**Kick-off: shield sunglasses for the sports range**

Sports shops keep asking us for an inexpensive pair of shield sunglasses, with one wraparound lens and folding arms. The wearers cycle, drive and fish, and want protection from glare, ultraviolet, wind and dust. We plan 100,000 pairs a year from one set of tools. The factory cost should stay under €4 a pair without the case.

What the product must do:

- Weigh less than 40 g.
- Fold into our standard case, whose pocket is 160 x 75 x 60 mm.
- Give a clear view at least 45 mm high in front of each pupil.
- Press on a head 150 mm wide with 0.5 to 2 N a side.
- Rest softly on noses 15 to 20 mm wide, also when wet with sweat.
- Meet EN ISO 12312-1, filter category 3 (8 to 18% of visible light), and block ultraviolet up to 400 nm.
- Keep its lens when a cloth pushes on it from behind with 10 N. A knock from the front must not drive the lens toward the eyes, and the lens must not rattle.
- Survive sweat, sun cream and a dashboard at 80 °C.

The front and arms should share one see-through colour. An optician should be able to renew whatever touches the nose and take up wear in the arms with ordinary hand tools.

We have injection moulding, a toolroom, CNC milling and drilling, sheet cutting, ultrasonic welding, dip coating, pad printing, laser marking and hand assembly. Our moulds can have side slides, but we don't build them with lifters. Outside suppliers offer eyewear screws, hinges, wire cores, pressed metal parts, resins and packaging.

Please come back with a layout, the reasons for it, and a verdict on each point above.

---

**What the head and the cloth do to it**

The head spreads the arms. At the 2 N limit, acting 80 mm behind the hinge, each hinge carries 2 x 80 = 160 N·mm. The same force acts about 122 mm behind the middle of the front, which sees some 245 N·mm. The cloth pushes the lens forward with 10 N, and a knock pushes it back. These two directions need different supports.

**A full front behind the lens**

The lightest layout lets the lens carry the arms itself. Above the nose such a lens is about 27 mm high and 1.7 mm thick, so 245 N·mm gives 245 / (27 x 1.7² / 6) = 19 MPa, in the part that must stay optically true. It would also need thick hinge ears beside a thin optical wall, which invites sinks and distortion.

I put a full-rim front behind the lens instead. It has a top bar, a centre post, a nose arch and rims, which form a curved seat. A knock goes straight into that seat. The rims are 3.1 mm thick at the middle and 4.1 mm at 45 to 54 mm off it, where the lips run out and the bare rims carry the grip. The eye openings leave about 53 mm of clear height at the pupils.

**A curve without lens power**

The simplest lens has even thickness: two concentric cylinders, 79 mm and 77.3 mm in radius. In polycarbonate that gives about -0.10 dioptre across the lens. With a 78 mm front face, centred 1 mm further forward, the power is 0.586 x (1/0.078 - 1/0.0773) + 0.06 = about -0.01 dioptre. The lens then thins from 1.7 mm in the middle to 1.2 mm at its ends.

**Holding the lens without glue or screws**

Screws through the lens add parts and holes. Glue adds a curing step and makes the lens permanent. The €4 aim favours a snap. A plain groove with 0.1 to 0.2 mm of play would rattle, so I use a wedge: behind the brow and nose lips, a 45-degree flank bears on a bevelled lens edge. The lens is up to 0.16 mm too large for it, so the lips stay sprung and press the lens on its seat.

The lips overlap the lens by up to about 1.2 mm at the brow and 1.1 mm beside the nose. Near the centre post the front can't give for the snap, so the overlap falls to nothing at the brow's middle. At each side a block overhangs the lens by 1.8 mm. Its inner face runs straight front to back, but the lens slants steeply there, so the overhang needs no undercut in the mould.

**Where steel can leave a groove**

The front is drawn front to back. The core forms the brow's groove, which is therefore open to the rear, out to about 37 mm from the middle. A slide from each side forms the groove round the nose, out to about 27 mm. A groove under the eyes would need lifters, which we don't build. There the lower lip only borders the lens, with a gap of about 0.1 mm, and the lens's outer corners lie bare on the rims.

**Resin for heat, colour and price**

Acetate cut from sheet gives fine colours, but softens too near 80 °C and takes much labour. Transparent polyamide resists sun cream better, but costs several times as much per kilogram. I choose polycarbonate for front, arms and lens. It softens near 145 °C and is tough, but the strain in the lips as the lens clicks in must still be calculated. Amber resin for front and arms gives the see-through colour without paint. The lens is smoke, tinted to pass about 12% of visible light, with an ultraviolet absorber in the resin and a dipped hard coat.

**Arms that are their own springs**

Sprung hinges would add parts on both sides. They aren't needed, because front and arms already bend. At rest the arms stand about 123 mm apart where they press, so a 150 mm head opens each by 13.3 mm. I estimate 18.5 mm of opening at 2 N, hence 13.3 / 18.5 x 2 = 1.4 N.

Each arm is 11 mm deep near the hinge and slims to about 4 x 3 mm, without a wire core. At 2 N its shaft sees about 10 MPa, some 48 mm behind the pivot: 64 N·mm over a section modulus of about 6.3 mm³, with the rounded edges allowed for.

**A hinge that a screwdriver can renew**

A 3.6 mm lug turns between two ears of the front on an M1.4 screw. The end faces meet outside the pivot and stop the opening. With the contact 2.2 mm out, 160 N·mm puts about 73 N on the screw, or 24 MPa in double shear. The plastic ears decide: 36.4 N on 1.4 x 1.4 mm of the upper one is 19 MPa. The lower one holds only 0.5 mm of shank, which alone would press on it with 52 MPa, so the thread below must share the load; if a test shows that it doesn't, the shank must be longer. Its plain shank is the bearing. Below that, 3 mm of thread bites in the lower ear, 2.2 diameters, which saves a nut or an insert. Tightening draws the ears onto the lug, and that friction holds the arm.

**A soft V for the nose**

The nose pad is black thermoplastic elastomer. Measured over the ribs, the gap between its wings widens from about 14 mm at the top rib to 21 mm at the lowest, with about 17.5 mm at mid-height. Its sleeves stretch over four posts on the front, and one M1.2 screw holds the crown. Posts alone would rely on friction when wet; glue would prevent replacement.

**Gates and drilled holes**

At 100,000 pairs a year, moulding suits all five plastic pieces. The front is gated on top of the brow, the pad on its crown, and the arms under their thick roots. The lens has one gate, on a sunk flat of its top edge, so that the clipped remnant hides behind the brow and clears the groove. The arms need no slides, since their pivot holes are drilled afterwards. Both kinds of screw are bought in stainless steel.

**From bare front to finished pair**

The pad goes over its posts and is screwed down. The arms' lugs slide between the ears, and the hinge screws are driven from above until the arms just stay put. The lens comes last: its ends go under the side blocks, then the nose goes in, then the brow clicks over one side after the other.

**Verdict on the brief**

*Mass:* met, 34 g of 40 g. *Case:* met, about 143 x 66 x 53 mm folded, for 160 x 75 x 60 mm. *View:* met, about 53 mm for 45 mm. *Nose:* met on width, 14 to 21 mm for 15 to 20 mm; grip on wet skin is to be tested. *Head pressure:* about 1.4 N by estimate, for 0.5 to 2 N, to be tested.

*Filter and ultraviolet:* to be tested on coated lenses, with prism, strength and the rest of EN ISO 12312-1. *Wind and dust:* not shown; gaps to the face must be measured. *Knock from the front:* the seat backs the lens; to be tested. *Wipe at 10 N:* I expect the lens to stay in, but a bare lower corner may lift about 2 mm and spring back; to be tested. *Rattle:* the preload should remove the play, but must be checked against moulding tolerances and tested again after heat.

*80 °C, sweat and sun cream:* the resin stands the heat, but sun cream can crack stressed polycarbonate, and the lips are always sprung; to be tested. *Colour:* met, with front and arms in the same amber resin. *Service:* met, with screws at the pad and both hinges; each hinge screw can take up about 0.15 mm of wear before its shank meets the pilot hole.

*Cost and volume:* not costed; pieces and labour must be priced against €4, and moulding cycles checked for 100,000 pairs from one set of tools. The snap, the plain hinges, the polycarbonate and the moulds without lifters all serve the €4 aim.

Three weak spots stay open. The lens has no groove under the eyes or at the lips' ends. The gate flat shortens the bevel on the wearer's left, so that side of the brow lets go sooner. If the wipe frees the lens, the side blocks must reach lower or the gate move past the brow's groove. The hinges will need tightening as the plastic creeps and wears; a folding test must show how often.

design.py (build123d, millimetres) builds the pieces and their assembly, and ends with product, the parts list, where each made piece names the folder of its shop programs. Its other words: bodies: what moves as one, the first standing still; joins: how the copies of a body hold; joints: a tree, each at 0 in the pose drawn; holds_by: the pair that keeps a setting, or hand, or load; stops: copies that meet at the end of a range; order: each copy with the way it comes from, and how far; show: about six seconds of the product at work; yearly: how many are made in a year; spec: the ratings, loads, sizes and flows of such a product.

FILE: design.py
"""Shield sunglasses: a smoke shield snapped onto an amber full-rim front, two folding temples and a soft nose pad."""
from functools import cache
from itertools import pairwise
from math import cos, radians, sin, sqrt, tan

from build123d import *


# The front follows an upright cylinder through the middle of the shield's front face. "Out" is measured from it, square to it.
RADIUS = 79
SHIELD = 1.7  # thickness in the middle
LENS_RADIUS = 78  # of its front face: it thins to 1.2 at the ends, which leaves it without power or prism
SHIELD_EDGE = 0.4  # radius of its bare front edges
SEAT = -SHIELD
RIM = [(65, 2.9), (60, 3.5), (54, 4.1), (45, 4.1), (30, 3.4), (10, 3.1)]  # x, thickness: deepest where the bare rims carry the grip
RIM_EDGE = 0.8  # radius of their rear edges
BACK = -5.3  # rear of brow and lower lip
DRAFT, LIP_DRAFT = 1, 3
CREASE = 0.25  # a lip is widest so far from the seat
THROUGH = 50  # length of what passes through the whole front

# Left halves from the front (x, z, corner radius): the outline of shield and rims, and an eye opening, whose rim backs the side block
OUTLINE = [(20, 63.2, 80), (47, 59.1, 60), (66.4, 48.2, 4), (67.2, 42, 20), (65.9, 6.4, 5), (51, 2.1, 60), (29.5, 0.3, 20),
           (15.8, 7.2, 12), (5.9, 33, 7)]
EYE = [(3, 60.2, 2), (22, 59.6, 70), (45, 54.6, 50), (57, 48.6, 12), (60.5, 44.6, 1.2), (57.3, 42.3, 2.5), (60.8, 24, 20), (59.8, 9.2, 7),
       (46, 5, 60), (29, 3.4, 20), (18.4, 9.4, 14), (9.6, 32.5, 12), (3, 38, 3)]

# Lips from the middle outward: x and z of the edge, the way across (degrees from +x), width, how far out, lap over the shield (less than 0: a gap).
# The lap is small near the post, where the front can't give. At the lips' outer ends, where no steel can leave a groove, it runs out
BROW = [(0, 62.3, 90, 3.5, 3.5, -0.1), (6, 62.3, 89, 3.4, 3.5, -0.1), (13, 62.1, 86, 3.4, 3.5, 0.35), (20, 61.4, 83, 3.5, 3.5, 0.9),
        (27, 60.4, 81, 3.5, 3.5, 1.3), (33, 59.2, 80, 3.5, 3.5, 1.3), (37.5, 58.2, 80, 3.4, 3.5, -0.1), (41, 57.4, 80, 3.3, 3.5, -0.1),
        (44.5, 57.3, 80, 2.4, 2.7, -0.1), (46, 57.9, 80, 1.2, 0.4, -0.1)]
LOWER_LIP = [(0, 35.7, -90, 4.6, 3, 0.25), (4, 35, -112, 4.5, 3, 0.25), (7.5, 32.3, -140, 4.2, 2.9, 0.25), (9.7, 28, -157, 3.8, 2.7, 0.3),
             (11.6, 22.8, -158, 3.6, 2.5, 0.5), (14, 16.8, -155, 3.6, 2.3, 0.9), (17, 10.9, -147, 3.6, 2.2, 1.3),
             (21.3, 5.8, -130, 3.5, 2.1, 1.3), (27, 3, -108, 3, 2, -0.1), (33, 2.4, -92, 2.5, 2, -0.1), (39, 2.7, -86, 2.7, 2, -0.1),
             (45, 3.3, -85, 2.5, 2, -0.1), (49, 3.6, -90, 2.2, 2, -0.1), (50.5, 3.4, -100, 1.3, 0.4, -0.1)]
BROW_RAKE, LOWER_RAKE = 0.28, 0.05  # share of its width that a lip loses toward the rear

# Lens groove: its front flank slopes at 45 degrees and wedges the shield's bevelled edge onto the seat
NOSE, LEAD_IN = 0.2, 0.3  # out at which the flank meets the lip's edge, and the chamfer on the shield's rear edge
NIP = 0.12  # the shield is too large for the wedge by this share of the lap, so that the lips stay sprung
FLOOR = 1.2  # depth of the groove as a multiple of the lap
REBATE = [(5.5, 57, 0), (14, 66, 0), (31, 66, 0), (41.2, 52, 0)]  # x, z: here the brow's groove is open to the rear
PLAY = 0.15  # of the shield round the side blocks and past the lips' ends
GATE_X, GATE_Z, GATE_SLOPE = 21.5, 61.7, 5  # a flat behind the brow's lip sinks the shield's gate, so that its vestige clears the groove

# Side block, over a plane that touches the shield: out, inner edge at top and at bottom, outer end, z from, z to.
# Its inner face overhangs the seat, and the shield's end is bevelled to run in under it
BLOCK_ANGLE = 54
BLOCK = [(-5.6, 0.6, 4.4, 6.4, 26.9, 41.7), (-5, -0.7, 3.2, 7, 26.4, 42.2), (-2.2, -4.5, -0.6, 7.5, 26.2, 42.4),
         (0.1, -7.6, -3.7, 7.6, 26.3, 42.3), (0.9, -7.2, -3.2, 7.6, 26.4, 42.2), (1.8, -5.6, -1.8, 6.2, 27.3, 41.4)]
BLOCK_CORNER = 1.2
HOLLOW = [(56, 29.6, 0), (66.5, 30.4, 2.5), (66.5, 38.2, 2.5), (56, 39, 0)]  # x, z: cores out the block from behind
HOLLOW_Y = 33.3  # its floor
END_LAND = -1.4  # out at which the bevel on the shield's end begins

# End piece: a raised panel on the block that runs back to the hinge
END_NOSE = [(31.6, 28.1, 0), (28.8, 40.4, 0), (36, 40.4, 30)]  # y, z, corner radius
END_BOW = [(64, 28), (68.8, 36)]  # x, y on its outer face
END_X, END_TOP, END_EDGE = 71.3, 38.7, 1  # at the seam
END_BOTTOM = 28.3  # the underside runs level so that it leaves the mould

# Hinge
PIVOT_X, PIVOT_Y = 67.9, 45.5
SEAM = 2.6  # behind the pivot; its faces are the open stop
EAR_RADIUS, STOP_FROM = 2.4, 1  # the ears' round clears the temple; the stop begins so far outside the pivot
LUG_RADIUS, LUG_Z, LUG_HEIGHT = 1.9, 34.3, 3.6
LUG_PLAY, SLOT_PLAY = 0.02, 0.2  # above and below the lug until the screw draws the ears onto it, and round it
LUG_LEAD = 0.3  # chamfer that leads the lug in
SLOT_WALL = [(67.2, 36, 1), (68.8, 40, 10)]  # x, y, corner radius; a long thin wall lets the ears spring
SLOT_DRAFT = 0.6
SCREW_D, SCREW_PITCH, SCREW_LENGTH = 1.4, 0.3, 9  # M1.4 x 0.3 eyewear thread, ISO 11381
SHANK = 5.5  # its plain length is the pivot, and bears in both ears
HEAD_D, HEAD_HEIGHT, HEAD_Z = 2.5, 0.9, 37.5
PILOT_D, BORE_D, COUNTERBORE_D = 1.15, 1.45, 2.7
FOLD, SECOND_FOLD = 96.6, 91.4  # the first temple's tip meets the lower rim; the second lies on the first

# Left temple about its pivot: y, x of its middle, thickness, z from, z to; its tip stands on the floor
TEMPLE = [(SEAM, 1.3, 4.2, END_BOTTOM, END_TOP), (7, 1.7, 4.1, 27.1, 38.3), (12, 2, 3.9, 26.4, 37.7), (17, 2.3, 3.7, 25.8, 37),
          (21.5, 2.4, 3.6, 25.3, 36.3), (25.5, 2.5, 3.5, 25.3, 35.7), (29.5, 2.6, 3.4, 26.5, 35.1), (34.5, 2.6, 3.3, 27.5, 34.3),
          (41, 2.5, 3.2, 28, 33.3), (48, 2, 3.1, 27.6, 32.1), (56, 1, 3, 26.4, 30.4), (64, -0.4, 3, 24.4, 28.3),
          (72, -2.3, 3, 21.5, 25.7), (80, -4.7, 3, 17.6, 22.4), (87, -7.4, 3, 13.1, 18.7), (93, -10.2, 3, 8.2, 14.7),
          (97.5, -12.7, 3, 3.7, 11.3), (100.5, -14.5, 3, 0.2, 8.9), (103, -16, 2.9, -0.1, 6.9), (105.5, -17.5, 2.7, 0.3, 5),
          (106.5, -18.1, 1.6, 1.4, 3.2)]
KEEL_TOP, KEEL_END = 29, 38  # z below which the deep part is bevelled on the outside, and y at which that has run out
GRIP = (-6, 80, 20)  # where it presses on the head

# Nose pad: the left half of its arch from the front (x, z, corner radius), and its side view (y, z, corner radius)
PAD_ARCH = [(4.8, 33, 5), (12.7, 11, 0), (15.7, 12.1, 0), (7.3, 35.5, 7)]
PAD_FRONT, PAD_WIDEST, PAD_HALF = 4, 9.4, 7  # y of its front and of its thickest line; half its depth
PAD_SIDE = [(PAD_FRONT, 37, 0), (7.4, 37, 0), (9, 33.5, 5), (11, 27.6, 0.5), (13, 27.2, 1.5), (15.1, 15, 1.5), (7, 13.2, 1),
            (PAD_FRONT, 15, 0), (PAD_FRONT, 19.1, 0), (9, 19.1, 1.2), (9, 22.7, 1.2), (PAD_FRONT, 22.7, 0), (PAD_FRONT, 27.6, 0),
            (8.4, 27.2, 0.5), (6.6, 33, 1), (PAD_FRONT, 33, 0)]
RIB_COUNT, RIB_D = 6, 1.5
RIB_TOP, RIB_STEP = Vector(7.9, 13.2, 25.4), Vector(0.64, 0.29, -1.8)  # rear end of the first rib, and on to the next
POSTS = [(9.3, 25), (12.2, 17)]  # x, z: moulded on the back of the nose arch, they carry the wings
POST_D, POST_LENGTH, POST_TIP, SLEEVE_D = 1.6, 4.5, 0.4, 1.4  # the soft wings are stretched over them
PAD_SCREW_D, PAD_SCREW_PITCH, PAD_SCREW_LENGTH = 1.2, 0.25, 4  # M1.2 x 0.25 eyewear thread, ISO 11381
PAD_HEAD_D, PAD_HEAD_HEIGHT, PAD_SCREW_Z = 2.6, 0.6, 33.1  # it holds the pad's crown to the arch
PAD_PILOT_D, PAD_PILOT_DEPTH = 1, 3.2
EYELET_D, EYELET_DEPTH, EYELET_HOLE = 4.4, 3, 1.3
EYELET_SINK, EYELET_FLOOR = 2.8, 1.5  # the head is sunk in the crown, clear of the nose


def wrap(x, z, out):
    """The point of the curved front that is seen at x, z."""
    return Vector(x, RADIUS - sqrt((RADIUS + out) ** 2 - x * x), z)


def drum(out):
    """All that lies behind that face of the curved front."""
    return Solid.make_cylinder(RADIUS + out, 110, Plane((0, RADIUS, -20)))


def both(half):
    """A symmetric outline from its left half."""
    return half + [(-x, *rest) for x, *rest in reversed(half)]


def paired(shape):
    """The shape and its mirror image, unless it lies in the middle."""
    return [shape, shape.mirror(Plane.YZ)] if shape.center().X > 1 else [shape]


def rounded(corners):
    """A flat face from its corners; the last number of each is its radius."""
    points, bends, edges = [Vector(c[:-1]) for c in corners], [], []
    for a, b, c, (*_, radius) in zip(points[-1:] + points, points, points[1:] + points[:1], corners):
        back, on = (a - b).normalized(), (c - b).normalized()
        reach = min(radius / tan(radians(back.get_angle(on)) / 2), 0.45 * (a - b).length, 0.45 * (c - b).length)
        bends.append((b + back * reach, -back, b + on * reach))
    for bend, following in zip(bends, bends[1:] + bends[:1]):
        if bend[0] != bend[2]:
            edges.append(Edge.make_tangent_arc(*bend))
        edges.append(Edge.make_line(bend[2], following[0]))
    return Face(Wire(edges))


def smooth(curves):
    """A closed section of lines, or of curves that are rounded inside their corners."""
    return Wire([Edge.make_bspline(points, [0, 0, *range(len(points) - 1), *[len(points) - 2] * 2], 2) if len(points) > 2
                 else Edge.make_line(*points) for points in curves])


def faired(rows):
    """Twice as many rows, eased onto a fair curve."""
    def mean(*some):
        return [sum(column) / len(some) for column in zip(*some)]

    mids = [mean(a, b) for a, b in zip(rows, rows[1:])]
    inner = [new for before, row, after in zip(mids, rows[1:], mids[1:]) for new in (mean(before, row, row, after), after)]
    return [rows[0], mids[0], *inner, rows[-1]]


def whole(rows):
    """The rows of a lip from end to end."""
    return faired([(-x, z, 2 * rows[0][2] - way, *rest) for x, z, way, *rest in rows[:0:-1]] + rows)


def lip(rows, section, *sizes):
    """A bar along the shield's edge. section(width, out, lap) gives the corners of each of its sides: across, out."""
    return Solid.make_loft([
        smooth([wrap(x + a * cos(radians(way)), z + a * sin(radians(way)), o) for a, o in side] for side in section(*row, *sizes))
        for x, z, way, *row in whole(rows)])


def flank(across, way, *outs):
    """Corners of a lip's side, which leans in from the seat for draft."""
    return [(across + way * tan(radians(LIP_DRAFT)) * abs(out - SEAT + way * CREASE), out) for out in outs]


def lip_section(width, out, lap, rake):
    """Bevelled toward the shield, which leads that in, and rounded at the rear; it slims at its ends."""
    back = max(BACK, 2 * SEAT - out)
    front = [*flank(0, 1, SEAT - CREASE, -0.6, out * 0.3), (width * 0.4, out), *flank(width, -1, out, out * 0.3 - 0.3, SEAT + CREASE)]
    return front, [front[-1], *flank(width * (1 - rake / 2), -1, back * 0.7), *flank(width * (1 - rake), -1, back),
                   (width * 0.2, back), *flank(0, 1, back * 0.8), front[0]]


def groove_section(width, out, lap):
    """The wedge's flank, and a floor that runs on through the back with draft."""
    floor = FLOOR * lap
    return pairwise([(-1, NOSE + 1), (floor, NOSE - floor), (floor + 0.15, BACK - 1), (-3, BACK - 1), (-3, NOSE + 1), (-1, NOSE + 1)])


def edge_section(width, out, lap):
    """What the shield gives up to a lip: lead-in, land and bevel."""
    land = NOSE - lap + NIP * lap
    return pairwise([(lap, land), (lap - 2, land + 2), (4, land + 2), (4, SEAT - LEAD_IN), (lap - 1.4 * LEAD_IN, SEAT - LEAD_IN),
                     (lap, SEAT + LEAD_IN), (lap, land)])


def through(corners, y=0):
    """An opening in the front, which widens from y toward the rear."""
    return extrude(Plane.XZ.offset(-y) * rounded(corners), THROUGH, dir=(0, 1, 0), taper=-DRAFT, mode=Mode.PRIVATE)


@cache
def blank():
    """The outline that rims and shield share, with edges square to the curve."""
    prism = Solid.extrude(Plane.XZ.offset(5) * rounded(both(OUTLINE)), (0, THROUGH, 0))
    skin = drum(0.01).faces().filter_by(GeomType.CYLINDER)[0] & prism  # just proud of the shield's face
    return Solid.thicken(skin.faces()[0], BACK - 1)


def block_face(out, top, bottom, end, z0, z1, grow=0):
    """A section of the side block, with its slanted inner edge."""
    corners = [(bottom - grow, z0 - grow), (end, z0 - grow), (end, z1 + grow), (top - grow, z1 + grow)]
    return Pos(0, RADIUS) * Rot(Z=BLOCK_ANGLE) * rounded([(u, -RADIUS - out, z, BLOCK_CORNER) for u, z in corners])


def notch_face(out):
    """A section of the shield's notch, which follows the block's inner face as far as the land."""
    (rear, *at_rear, end, z0, z1), (front, *at_front) = BLOCK[2:4]
    share = (max(out, END_LAND) - rear) / (front - rear)
    return block_face(out, *[u + (v - u) * share for u, v in zip(at_rear, at_front)], 2 * end, z0, z1, PLAY)


def screw_hole():
    """Counterbore, a close bore through the upper ear and into the lower, a lead-in and the pilot hole."""
    step = HEAD_Z - SHANK - SCREW_PITCH / 2
    with BuildPart() as hole:
        with BuildSketch(Plane.XZ):
            Polygon((0, END_BOTTOM - 1), (PILOT_D / 2, END_BOTTOM - 1), (PILOT_D / 2, step - SCREW_PITCH), (BORE_D / 2, step), (BORE_D / 2, HEAD_Z),
                    (COUNTERBORE_D / 2, HEAD_Z), (COUNTERBORE_D / 2, THROUGH), (0, THROUGH), align=None)
        revolve()
    return Pos(PIVOT_X, PIVOT_Y) * hole.part


def lug_slot():
    """The room between the ears, closed on the outside; it runs on forward to core out the end piece."""
    inner, wall, ahead = HOLLOW[0][0], PIVOT_X + LUG_RADIUS + SLOT_PLAY, PIVOT_Y - SLOT_WALL[0][1] + 1
    with BuildPart() as slot:
        with BuildSketch():
            add(rounded([(inner, SLOT_WALL[0][1], 0), *SLOT_WALL, (wall, PIVOT_Y - 1.5, 3), (wall + 0.1, PIVOT_Y + 2 * SEAM, 0),
                         (inner, PIVOT_Y + 2 * SEAM, 0)]))
        extrude(amount=THROUGH)
        with BuildSketch(Plane.YZ), Locations((PIVOT_Y, LUG_Z)):
            Trapezoid(LUG_HEIGHT + 2 * (LUG_PLAY + ahead * tan(radians(SLOT_DRAFT))), 2 * ahead, 90 - SLOT_DRAFT, rotation=90)
        extrude(amount=RADIUS, mode=Mode.INTERSECT)
    return slot.part


def end_piece():
    """Runs back from the side block and carries the hinge."""
    seam, inner, ear = PIVOT_Y + SEAM, PIVOT_X - EAR_RADIUS, PIVOT_Y + EAR_RADIUS
    with BuildPart() as side:
        with BuildSketch() as plan:
            with BuildLine():
                bow = ThreePointArc(*END_BOW, (END_X, seam))
                Polyline(bow @ 1, (PIVOT_X + STOP_FROM, seam), (PIVOT_X + STOP_FROM / 2, ear), (inner, ear),
                         (inner - 0.2, END_BOW[1][1]), bow @ 0 - (1, 0), bow @ 0)
            make_face()
            fillet(plan.vertices().sort_by_distance((inner, ear))[0], EAR_RADIUS)
        extrude(amount=THROUGH)
        with BuildSketch(Plane.YZ):
            add(rounded([*END_NOSE, (seam, END_TOP, 0), (seam, END_BOTTOM, 0)]))
        extrude(amount=RADIUS, mode=Mode.INTERSECT)
        outer = side.faces().filter_by(GeomType.CYLINDER).sort_by(SortBy.AREA)[-1]
        fillet(outer.edges().sort_by(Axis.Y)[:-1], END_EDGE)
    return side.part


def post():
    """A drafted post with a rounded tip, rooted in the nose arch."""
    with BuildPart() as peg:
        with BuildSketch(Plane.XY.offset(-1)):
            Circle(POST_D / 2)
        extrude(amount=POST_LENGTH + 1, taper=DRAFT / 2)
        fillet(peg.edges().sort_by(Axis.Z)[-1], POST_TIP)
    return peg.part


def post_planes():
    """Where the pad's posts stand on the back of the nose arch."""
    return [Plane(wrap(x, z, BACK), z_dir=(0, 1, 0)) for x, z in both(POSTS)]


def pad_screw_plane():
    """Where the pad's screw enters the back of the nose arch."""
    return Plane(wrap(0, PAD_SCREW_Z, BACK), z_dir=(0, 1, 0))


@cache
def make_frame():
    with BuildPart() as frame:
        add(blank())  # top bar, centre post and rims
        add(drum(SEAT), mode=Mode.INTERSECT)
        with BuildSketch(Plane.XY.offset(-THROUGH / 2)):
            with BuildLine():
                back = Spline([wrap(x, 0, SEAT - thick) for x, thick in both(RIM)])
                Polyline(back @ 1, (0, RADIUS), back @ 0)
            make_face()
        extrude(amount=2 * THROUGH, dir=(0, 0, 1), mode=Mode.SUBTRACT)
        add(paired(through(EYE)), mode=Mode.SUBTRACT)
        rear = frame.faces().sort_by_distance((0, RADIUS / 10, THROUGH))[0]
        fillet(rear.edges(), RIM_EDGE)
        block = loft([block_face(*row) for row in BLOCK], ruled=True, mode=Mode.PRIVATE)
        add(paired(block))
        add(paired(through(HOLLOW, HOLLOW_Y)), mode=Mode.SUBTRACT)
        add([lip(BROW, lip_section, BROW_RAKE), lip(LOWER_LIP, lip_section, LOWER_RAKE), *paired(end_piece())])
        seat = drum(SEAT) - paired(through(REBATE))
        add([lip(BROW, groove_section) - seat, lip(LOWER_LIP, groove_section) - drum(SEAT)], mode=Mode.SUBTRACT)  # lens grooves
        add(paired(lug_slot()) + paired(screw_hole()), mode=Mode.SUBTRACT)
        with Locations(*post_planes()):
            add(post())
        with Locations(pad_screw_plane()):
            Cylinder(PAD_PILOT_D / 2, 2 * PAD_PILOT_DEPTH, mode=Mode.SUBTRACT)
    return frame.part


@cache
def make_shield():
    with BuildPart() as shield:
        add(blank())
        add(Solid.make_cylinder(LENS_RADIUS, 2 * RADIUS, Plane((0, LENS_RADIUS, -THROUGH))), mode=Mode.INTERSECT)
        fillet(shield.faces().sort_by_distance((0, -RADIUS, THROUGH))[0].edges(), SHIELD_EDGE)
        add(drum(SEAT), mode=Mode.SUBTRACT)
        for *rows, (x, *last) in (BROW, LOWER_LIP):  # bevelled along the lips, and cut back a little past their ends
            add(lip([*rows, (x + 2 * PLAY, *last)], edge_section), mode=Mode.SUBTRACT)
        notch = loft([notch_face(out) for out in (1, END_LAND, BACK)], ruled=True, mode=Mode.PRIVATE)
        add(paired(notch), mode=Mode.SUBTRACT)  # round the side blocks
        with Locations(Location((GATE_X, 0, GATE_Z), (0, GATE_SLOPE, 0))):  # gate flat
            Box(THROUGH, THROUGH, THROUGH, align=(Align.CENTER, Align.CENTER, Align.MIN), mode=Mode.SUBTRACT)
    return shield.part


def temple_section(y, x, thick, z0, z1):
    """Crowned at top and bottom for draft, with a bevel on the outer top edge and one along the deep part's keel."""
    half, mid, side = thick / 2, (z0 + z1) / 2, min((z1 - z0) / 3, 1.7)
    crown = half * tan(radians(2 * LIP_DRAFT))
    keel = max(crown, min(KEEL_TOP - z0, (KEEL_END - y) / 3))
    return smooth([(x - half, y, mid), (x - half, y, z - way * side), (x - half, y, z - way * crown), (x - half / 3, y, z),
                   (x + half / 3, y, z), (x + half, y, z - way * bevel), (x + half, y, z - way * max(side, 1.15 * bevel)), (x + half, y, mid)]
                  for z, way, bevel in ((z1, 1, side * 0.4), (z0, -1, keel)))


@cache
def temple_moulding():
    """The left temple before its pivot hole is drilled."""
    with BuildPart() as temple:
        with BuildSketch(Plane.XY.offset(LUG_Z)):  # hinge lug
            Circle(LUG_RADIUS)
            Polygon((0, 0), (LUG_RADIUS, 0), (LUG_RADIUS, SEAM + 1), (0, SEAM + 1), Vector(LUG_RADIUS, 0).rotate(Axis.Z, 140), align=None)
        extrude(amount=LUG_HEIGHT / 2, both=True)
        chamfer(temple.faces().filter_by(Plane.XY).edges(), LUG_LEAD)
        add(Solid.make_loft([temple_section(*row) for row in faired(TEMPLE)]))
    return temple.part


def make_left_temple():
    with BuildPart() as temple:
        add(temple_moulding())
        with Locations((0, 0, LUG_Z)):
            Cylinder(BORE_D / 2, 2 * LUG_HEIGHT, mode=Mode.SUBTRACT)
    return temple.part


def make_right_temple():
    return make_left_temple().mirror(Plane.YZ)


@cache
def make_nose_pad():
    ribs = [RIB_TOP + RIB_STEP * i for i in range(RIB_COUNT)]
    with BuildPart() as pad:
        with BuildSketch(Plane.XZ.offset(-PAD_WIDEST)):
            add(rounded(both(PAD_ARCH)))
        extrude(amount=PAD_HALF, both=True, taper=DRAFT)
        with Locations([(side * rib.X, PAD_WIDEST, rib.Z) for rib in ribs for side in (1, -1)]):
            Cylinder(RIB_D / 2, 2 * PAD_HALF, rotation=(90, 0, 0))
        with BuildSketch(Plane.YZ):
            add(rounded(PAD_SIDE))
            with Locations([(rib.Y, rib.Z) for rib in ribs]):  # the ribs run on round the wing's rear edge
                Circle(RIB_D / 2)
        extrude(amount=THROUGH / 2, both=True, mode=Mode.INTERSECT)
        with Locations(pad_screw_plane()):  # eyelet in the crown
            Cylinder(EYELET_D / 2, 2 * EYELET_DEPTH)
            Cylinder(EYELET_HOLE / 2, 2 * EYELET_DEPTH, mode=Mode.SUBTRACT)
            with Locations((0, 0, EYELET_FLOOR + EYELET_DEPTH)):
                Cylinder(EYELET_SINK / 2, 2 * EYELET_DEPTH, mode=Mode.SUBTRACT)
        add(drum(BACK), mode=Mode.INTERSECT)
        with Locations(*post_planes()):  # open at the rear, so that no air is trapped
            Cylinder(SLEEVE_D / 2, THROUGH / 2, mode=Mode.SUBTRACT)
    return pad.part


def make_screw(d, length, head_d, head_height):
    with BuildPart() as screw:
        Cylinder(head_d / 2, head_height, align=(Align.CENTER, Align.CENTER, Align.MIN))
        fillet(screw.edges().sort_by(Axis.Z)[-1], head_height / 3)
        with BuildSketch(Plane.XY.offset(head_height)):  # cross recess
            Rectangle(d, d / 4)
            Rectangle(d / 4, d)
        extrude(amount=-head_height * 2 / 3, mode=Mode.SUBTRACT)
        Cylinder(d / 2, length, align=(Align.CENTER, Align.CENTER, Align.MAX))
    return screw.part

if __name__ == "__main__":
    screw = make_screw(SCREW_D, SCREW_LENGTH, HEAD_D, HEAD_HEIGHT)
    pad_screw = make_screw(PAD_SCREW_D, PAD_SCREW_LENGTH, PAD_HEAD_D, PAD_HEAD_HEIGHT)
    assembly = Compound(children=[
        Location() * make_frame(),  # Frame-1
        Location() * make_shield(),  # Shield-1
        Location() * make_nose_pad(),  # Nose pad-1
        Location((PIVOT_X, PIVOT_Y, 0)) * make_left_temple(),  # Left temple-1
        Location((-PIVOT_X, PIVOT_Y, 0)) * make_right_temple(),  # Right temple-1
        *[Location((side * PIVOT_X, PIVOT_Y, HEAD_Z)) * screw for side in (1, -1)],  # Hinge screw
        Location(pad_screw_plane().offset(EYELET_FLOOR)) * pad_screw,  # Pad screw-1
    ])

AMBER = "#d98e1f translucent plastic"
SMOKE = "#3f4a63 transparent plastic"
product = {
    "name": "Shield sunglasses",
    "yearly": 100000,
    "pieces": {
        "Frame": {"folder": "frame", "material": "PC", "finish": AMBER},
        "Shield": {"folder": "shield", "material": "PC", "finish": SMOKE},
        "Left temple": {"folder": "left_temple", "material": "PC", "finish": AMBER},
        "Right temple": {"folder": "right_temple", "material": "PC", "finish": AMBER},
        "Nose pad": {"folder": "nose_pad", "material": "TPE", "finish": "black rubber"},
        "Hinge screw": {"bought": "self-tapping eyewear hinge screw M1.4 x 9, plain shank", "material": "stainless steel 304",
                        "finish": "stainless steel", "grams": 0.14,
                        "threads": [{"male": True, "d": SCREW_D, "pitch": -SCREW_PITCH, "from": [0, 0, -SHANK], "to": [0, 0, -SCREW_LENGTH]}]},
        "Pad screw": {"bought": "self-tapping eyewear screw M1.2 x 4", "material": "stainless steel 304", "finish": "stainless steel", "grams": 0.05,
                      "threads": [{"male": True, "d": PAD_SCREW_D, "pitch": -PAD_SCREW_PITCH, "from": [0, 0, 0], "to": [0, 0, -PAD_SCREW_LENGTH]}]},
    },
    "bodies": {"front": ["Frame-1"], "left temple": ["Left temple-1"], "right temple": ["Right temple-1"]},
    "joins": [["Shield-1", "Frame-1", "snap"], ["Nose pad-1", "Frame-1", "press"]],
    "joints": [
        {"name": "left hinge", "type": "hinge", "on": "front", "moves": "left temple", "at": [PIVOT_X, PIVOT_Y, LUG_Z], "axis": [0, 0, 1],
         "range": [0, FOLD], "holds_by": ["Frame-1", "Left temple-1"]},
        {"name": "right hinge", "type": "hinge", "on": "front", "moves": "right temple", "at": [-PIVOT_X, PIVOT_Y, LUG_Z], "axis": [0, 0, -1],
         "range": [0, FOLD], "holds_by": ["Frame-1", "Right temple-1"]},
    ],
    "stops": [{"joint": f"{side} hinge", "at": at, "between": [f"{side.title()} temple-1", "Frame-1"]}
              for side in ("left", "right") for at in (0, FOLD)],
    "order": [
        {"put": ["Frame-1"]},
        {"put": ["Nose pad-1"], "from": [0, 1, 0], "travel": 20},
        {"put": ["Pad screw-1"], "from": [0, 1, 0], "travel": 20},
        {"put": ["Left temple-1", "Right temple-1"], "from": [0, 1, 0], "travel": 15},
        {"put": ["Hinge screw-1", "Hinge screw-2"], "from": [0, 0, 1], "travel": 20},
        {"put": ["Shield-1"], "from": [0, -1, 0], "travel": 45},  # clicked home over the lips' bevels, one side after the other
    ],
    "spec": {"size": [145, 156, 66], "grams": 34,  # a cloth wipes the shield from behind; a head spreads each temple with 2 N at most
             "loads": [{"on": "Shield-1", "newtons": 10, "way": [0, -1, 0]}] +
                      [{"on": copy, "newtons": 2, "way": [side, 0, 0], "at": [side * (PIVOT_X + GRIP[0]), PIVOT_Y + GRIP[1], GRIP[2]]}
                       for copy, side in (("Left temple-1", 1), ("Right temple-1", -1))]},
    "show": [{"move": {"left hinge": FOLD}, "seconds": 1.5}, {"move": {"right hinge": SECOND_FOLD}, "seconds": 1.5},
             {"move": {"right hinge": 0}, "seconds": 1.5}, {"move": {"left hinge": 0}, "seconds": 1.5}],
}
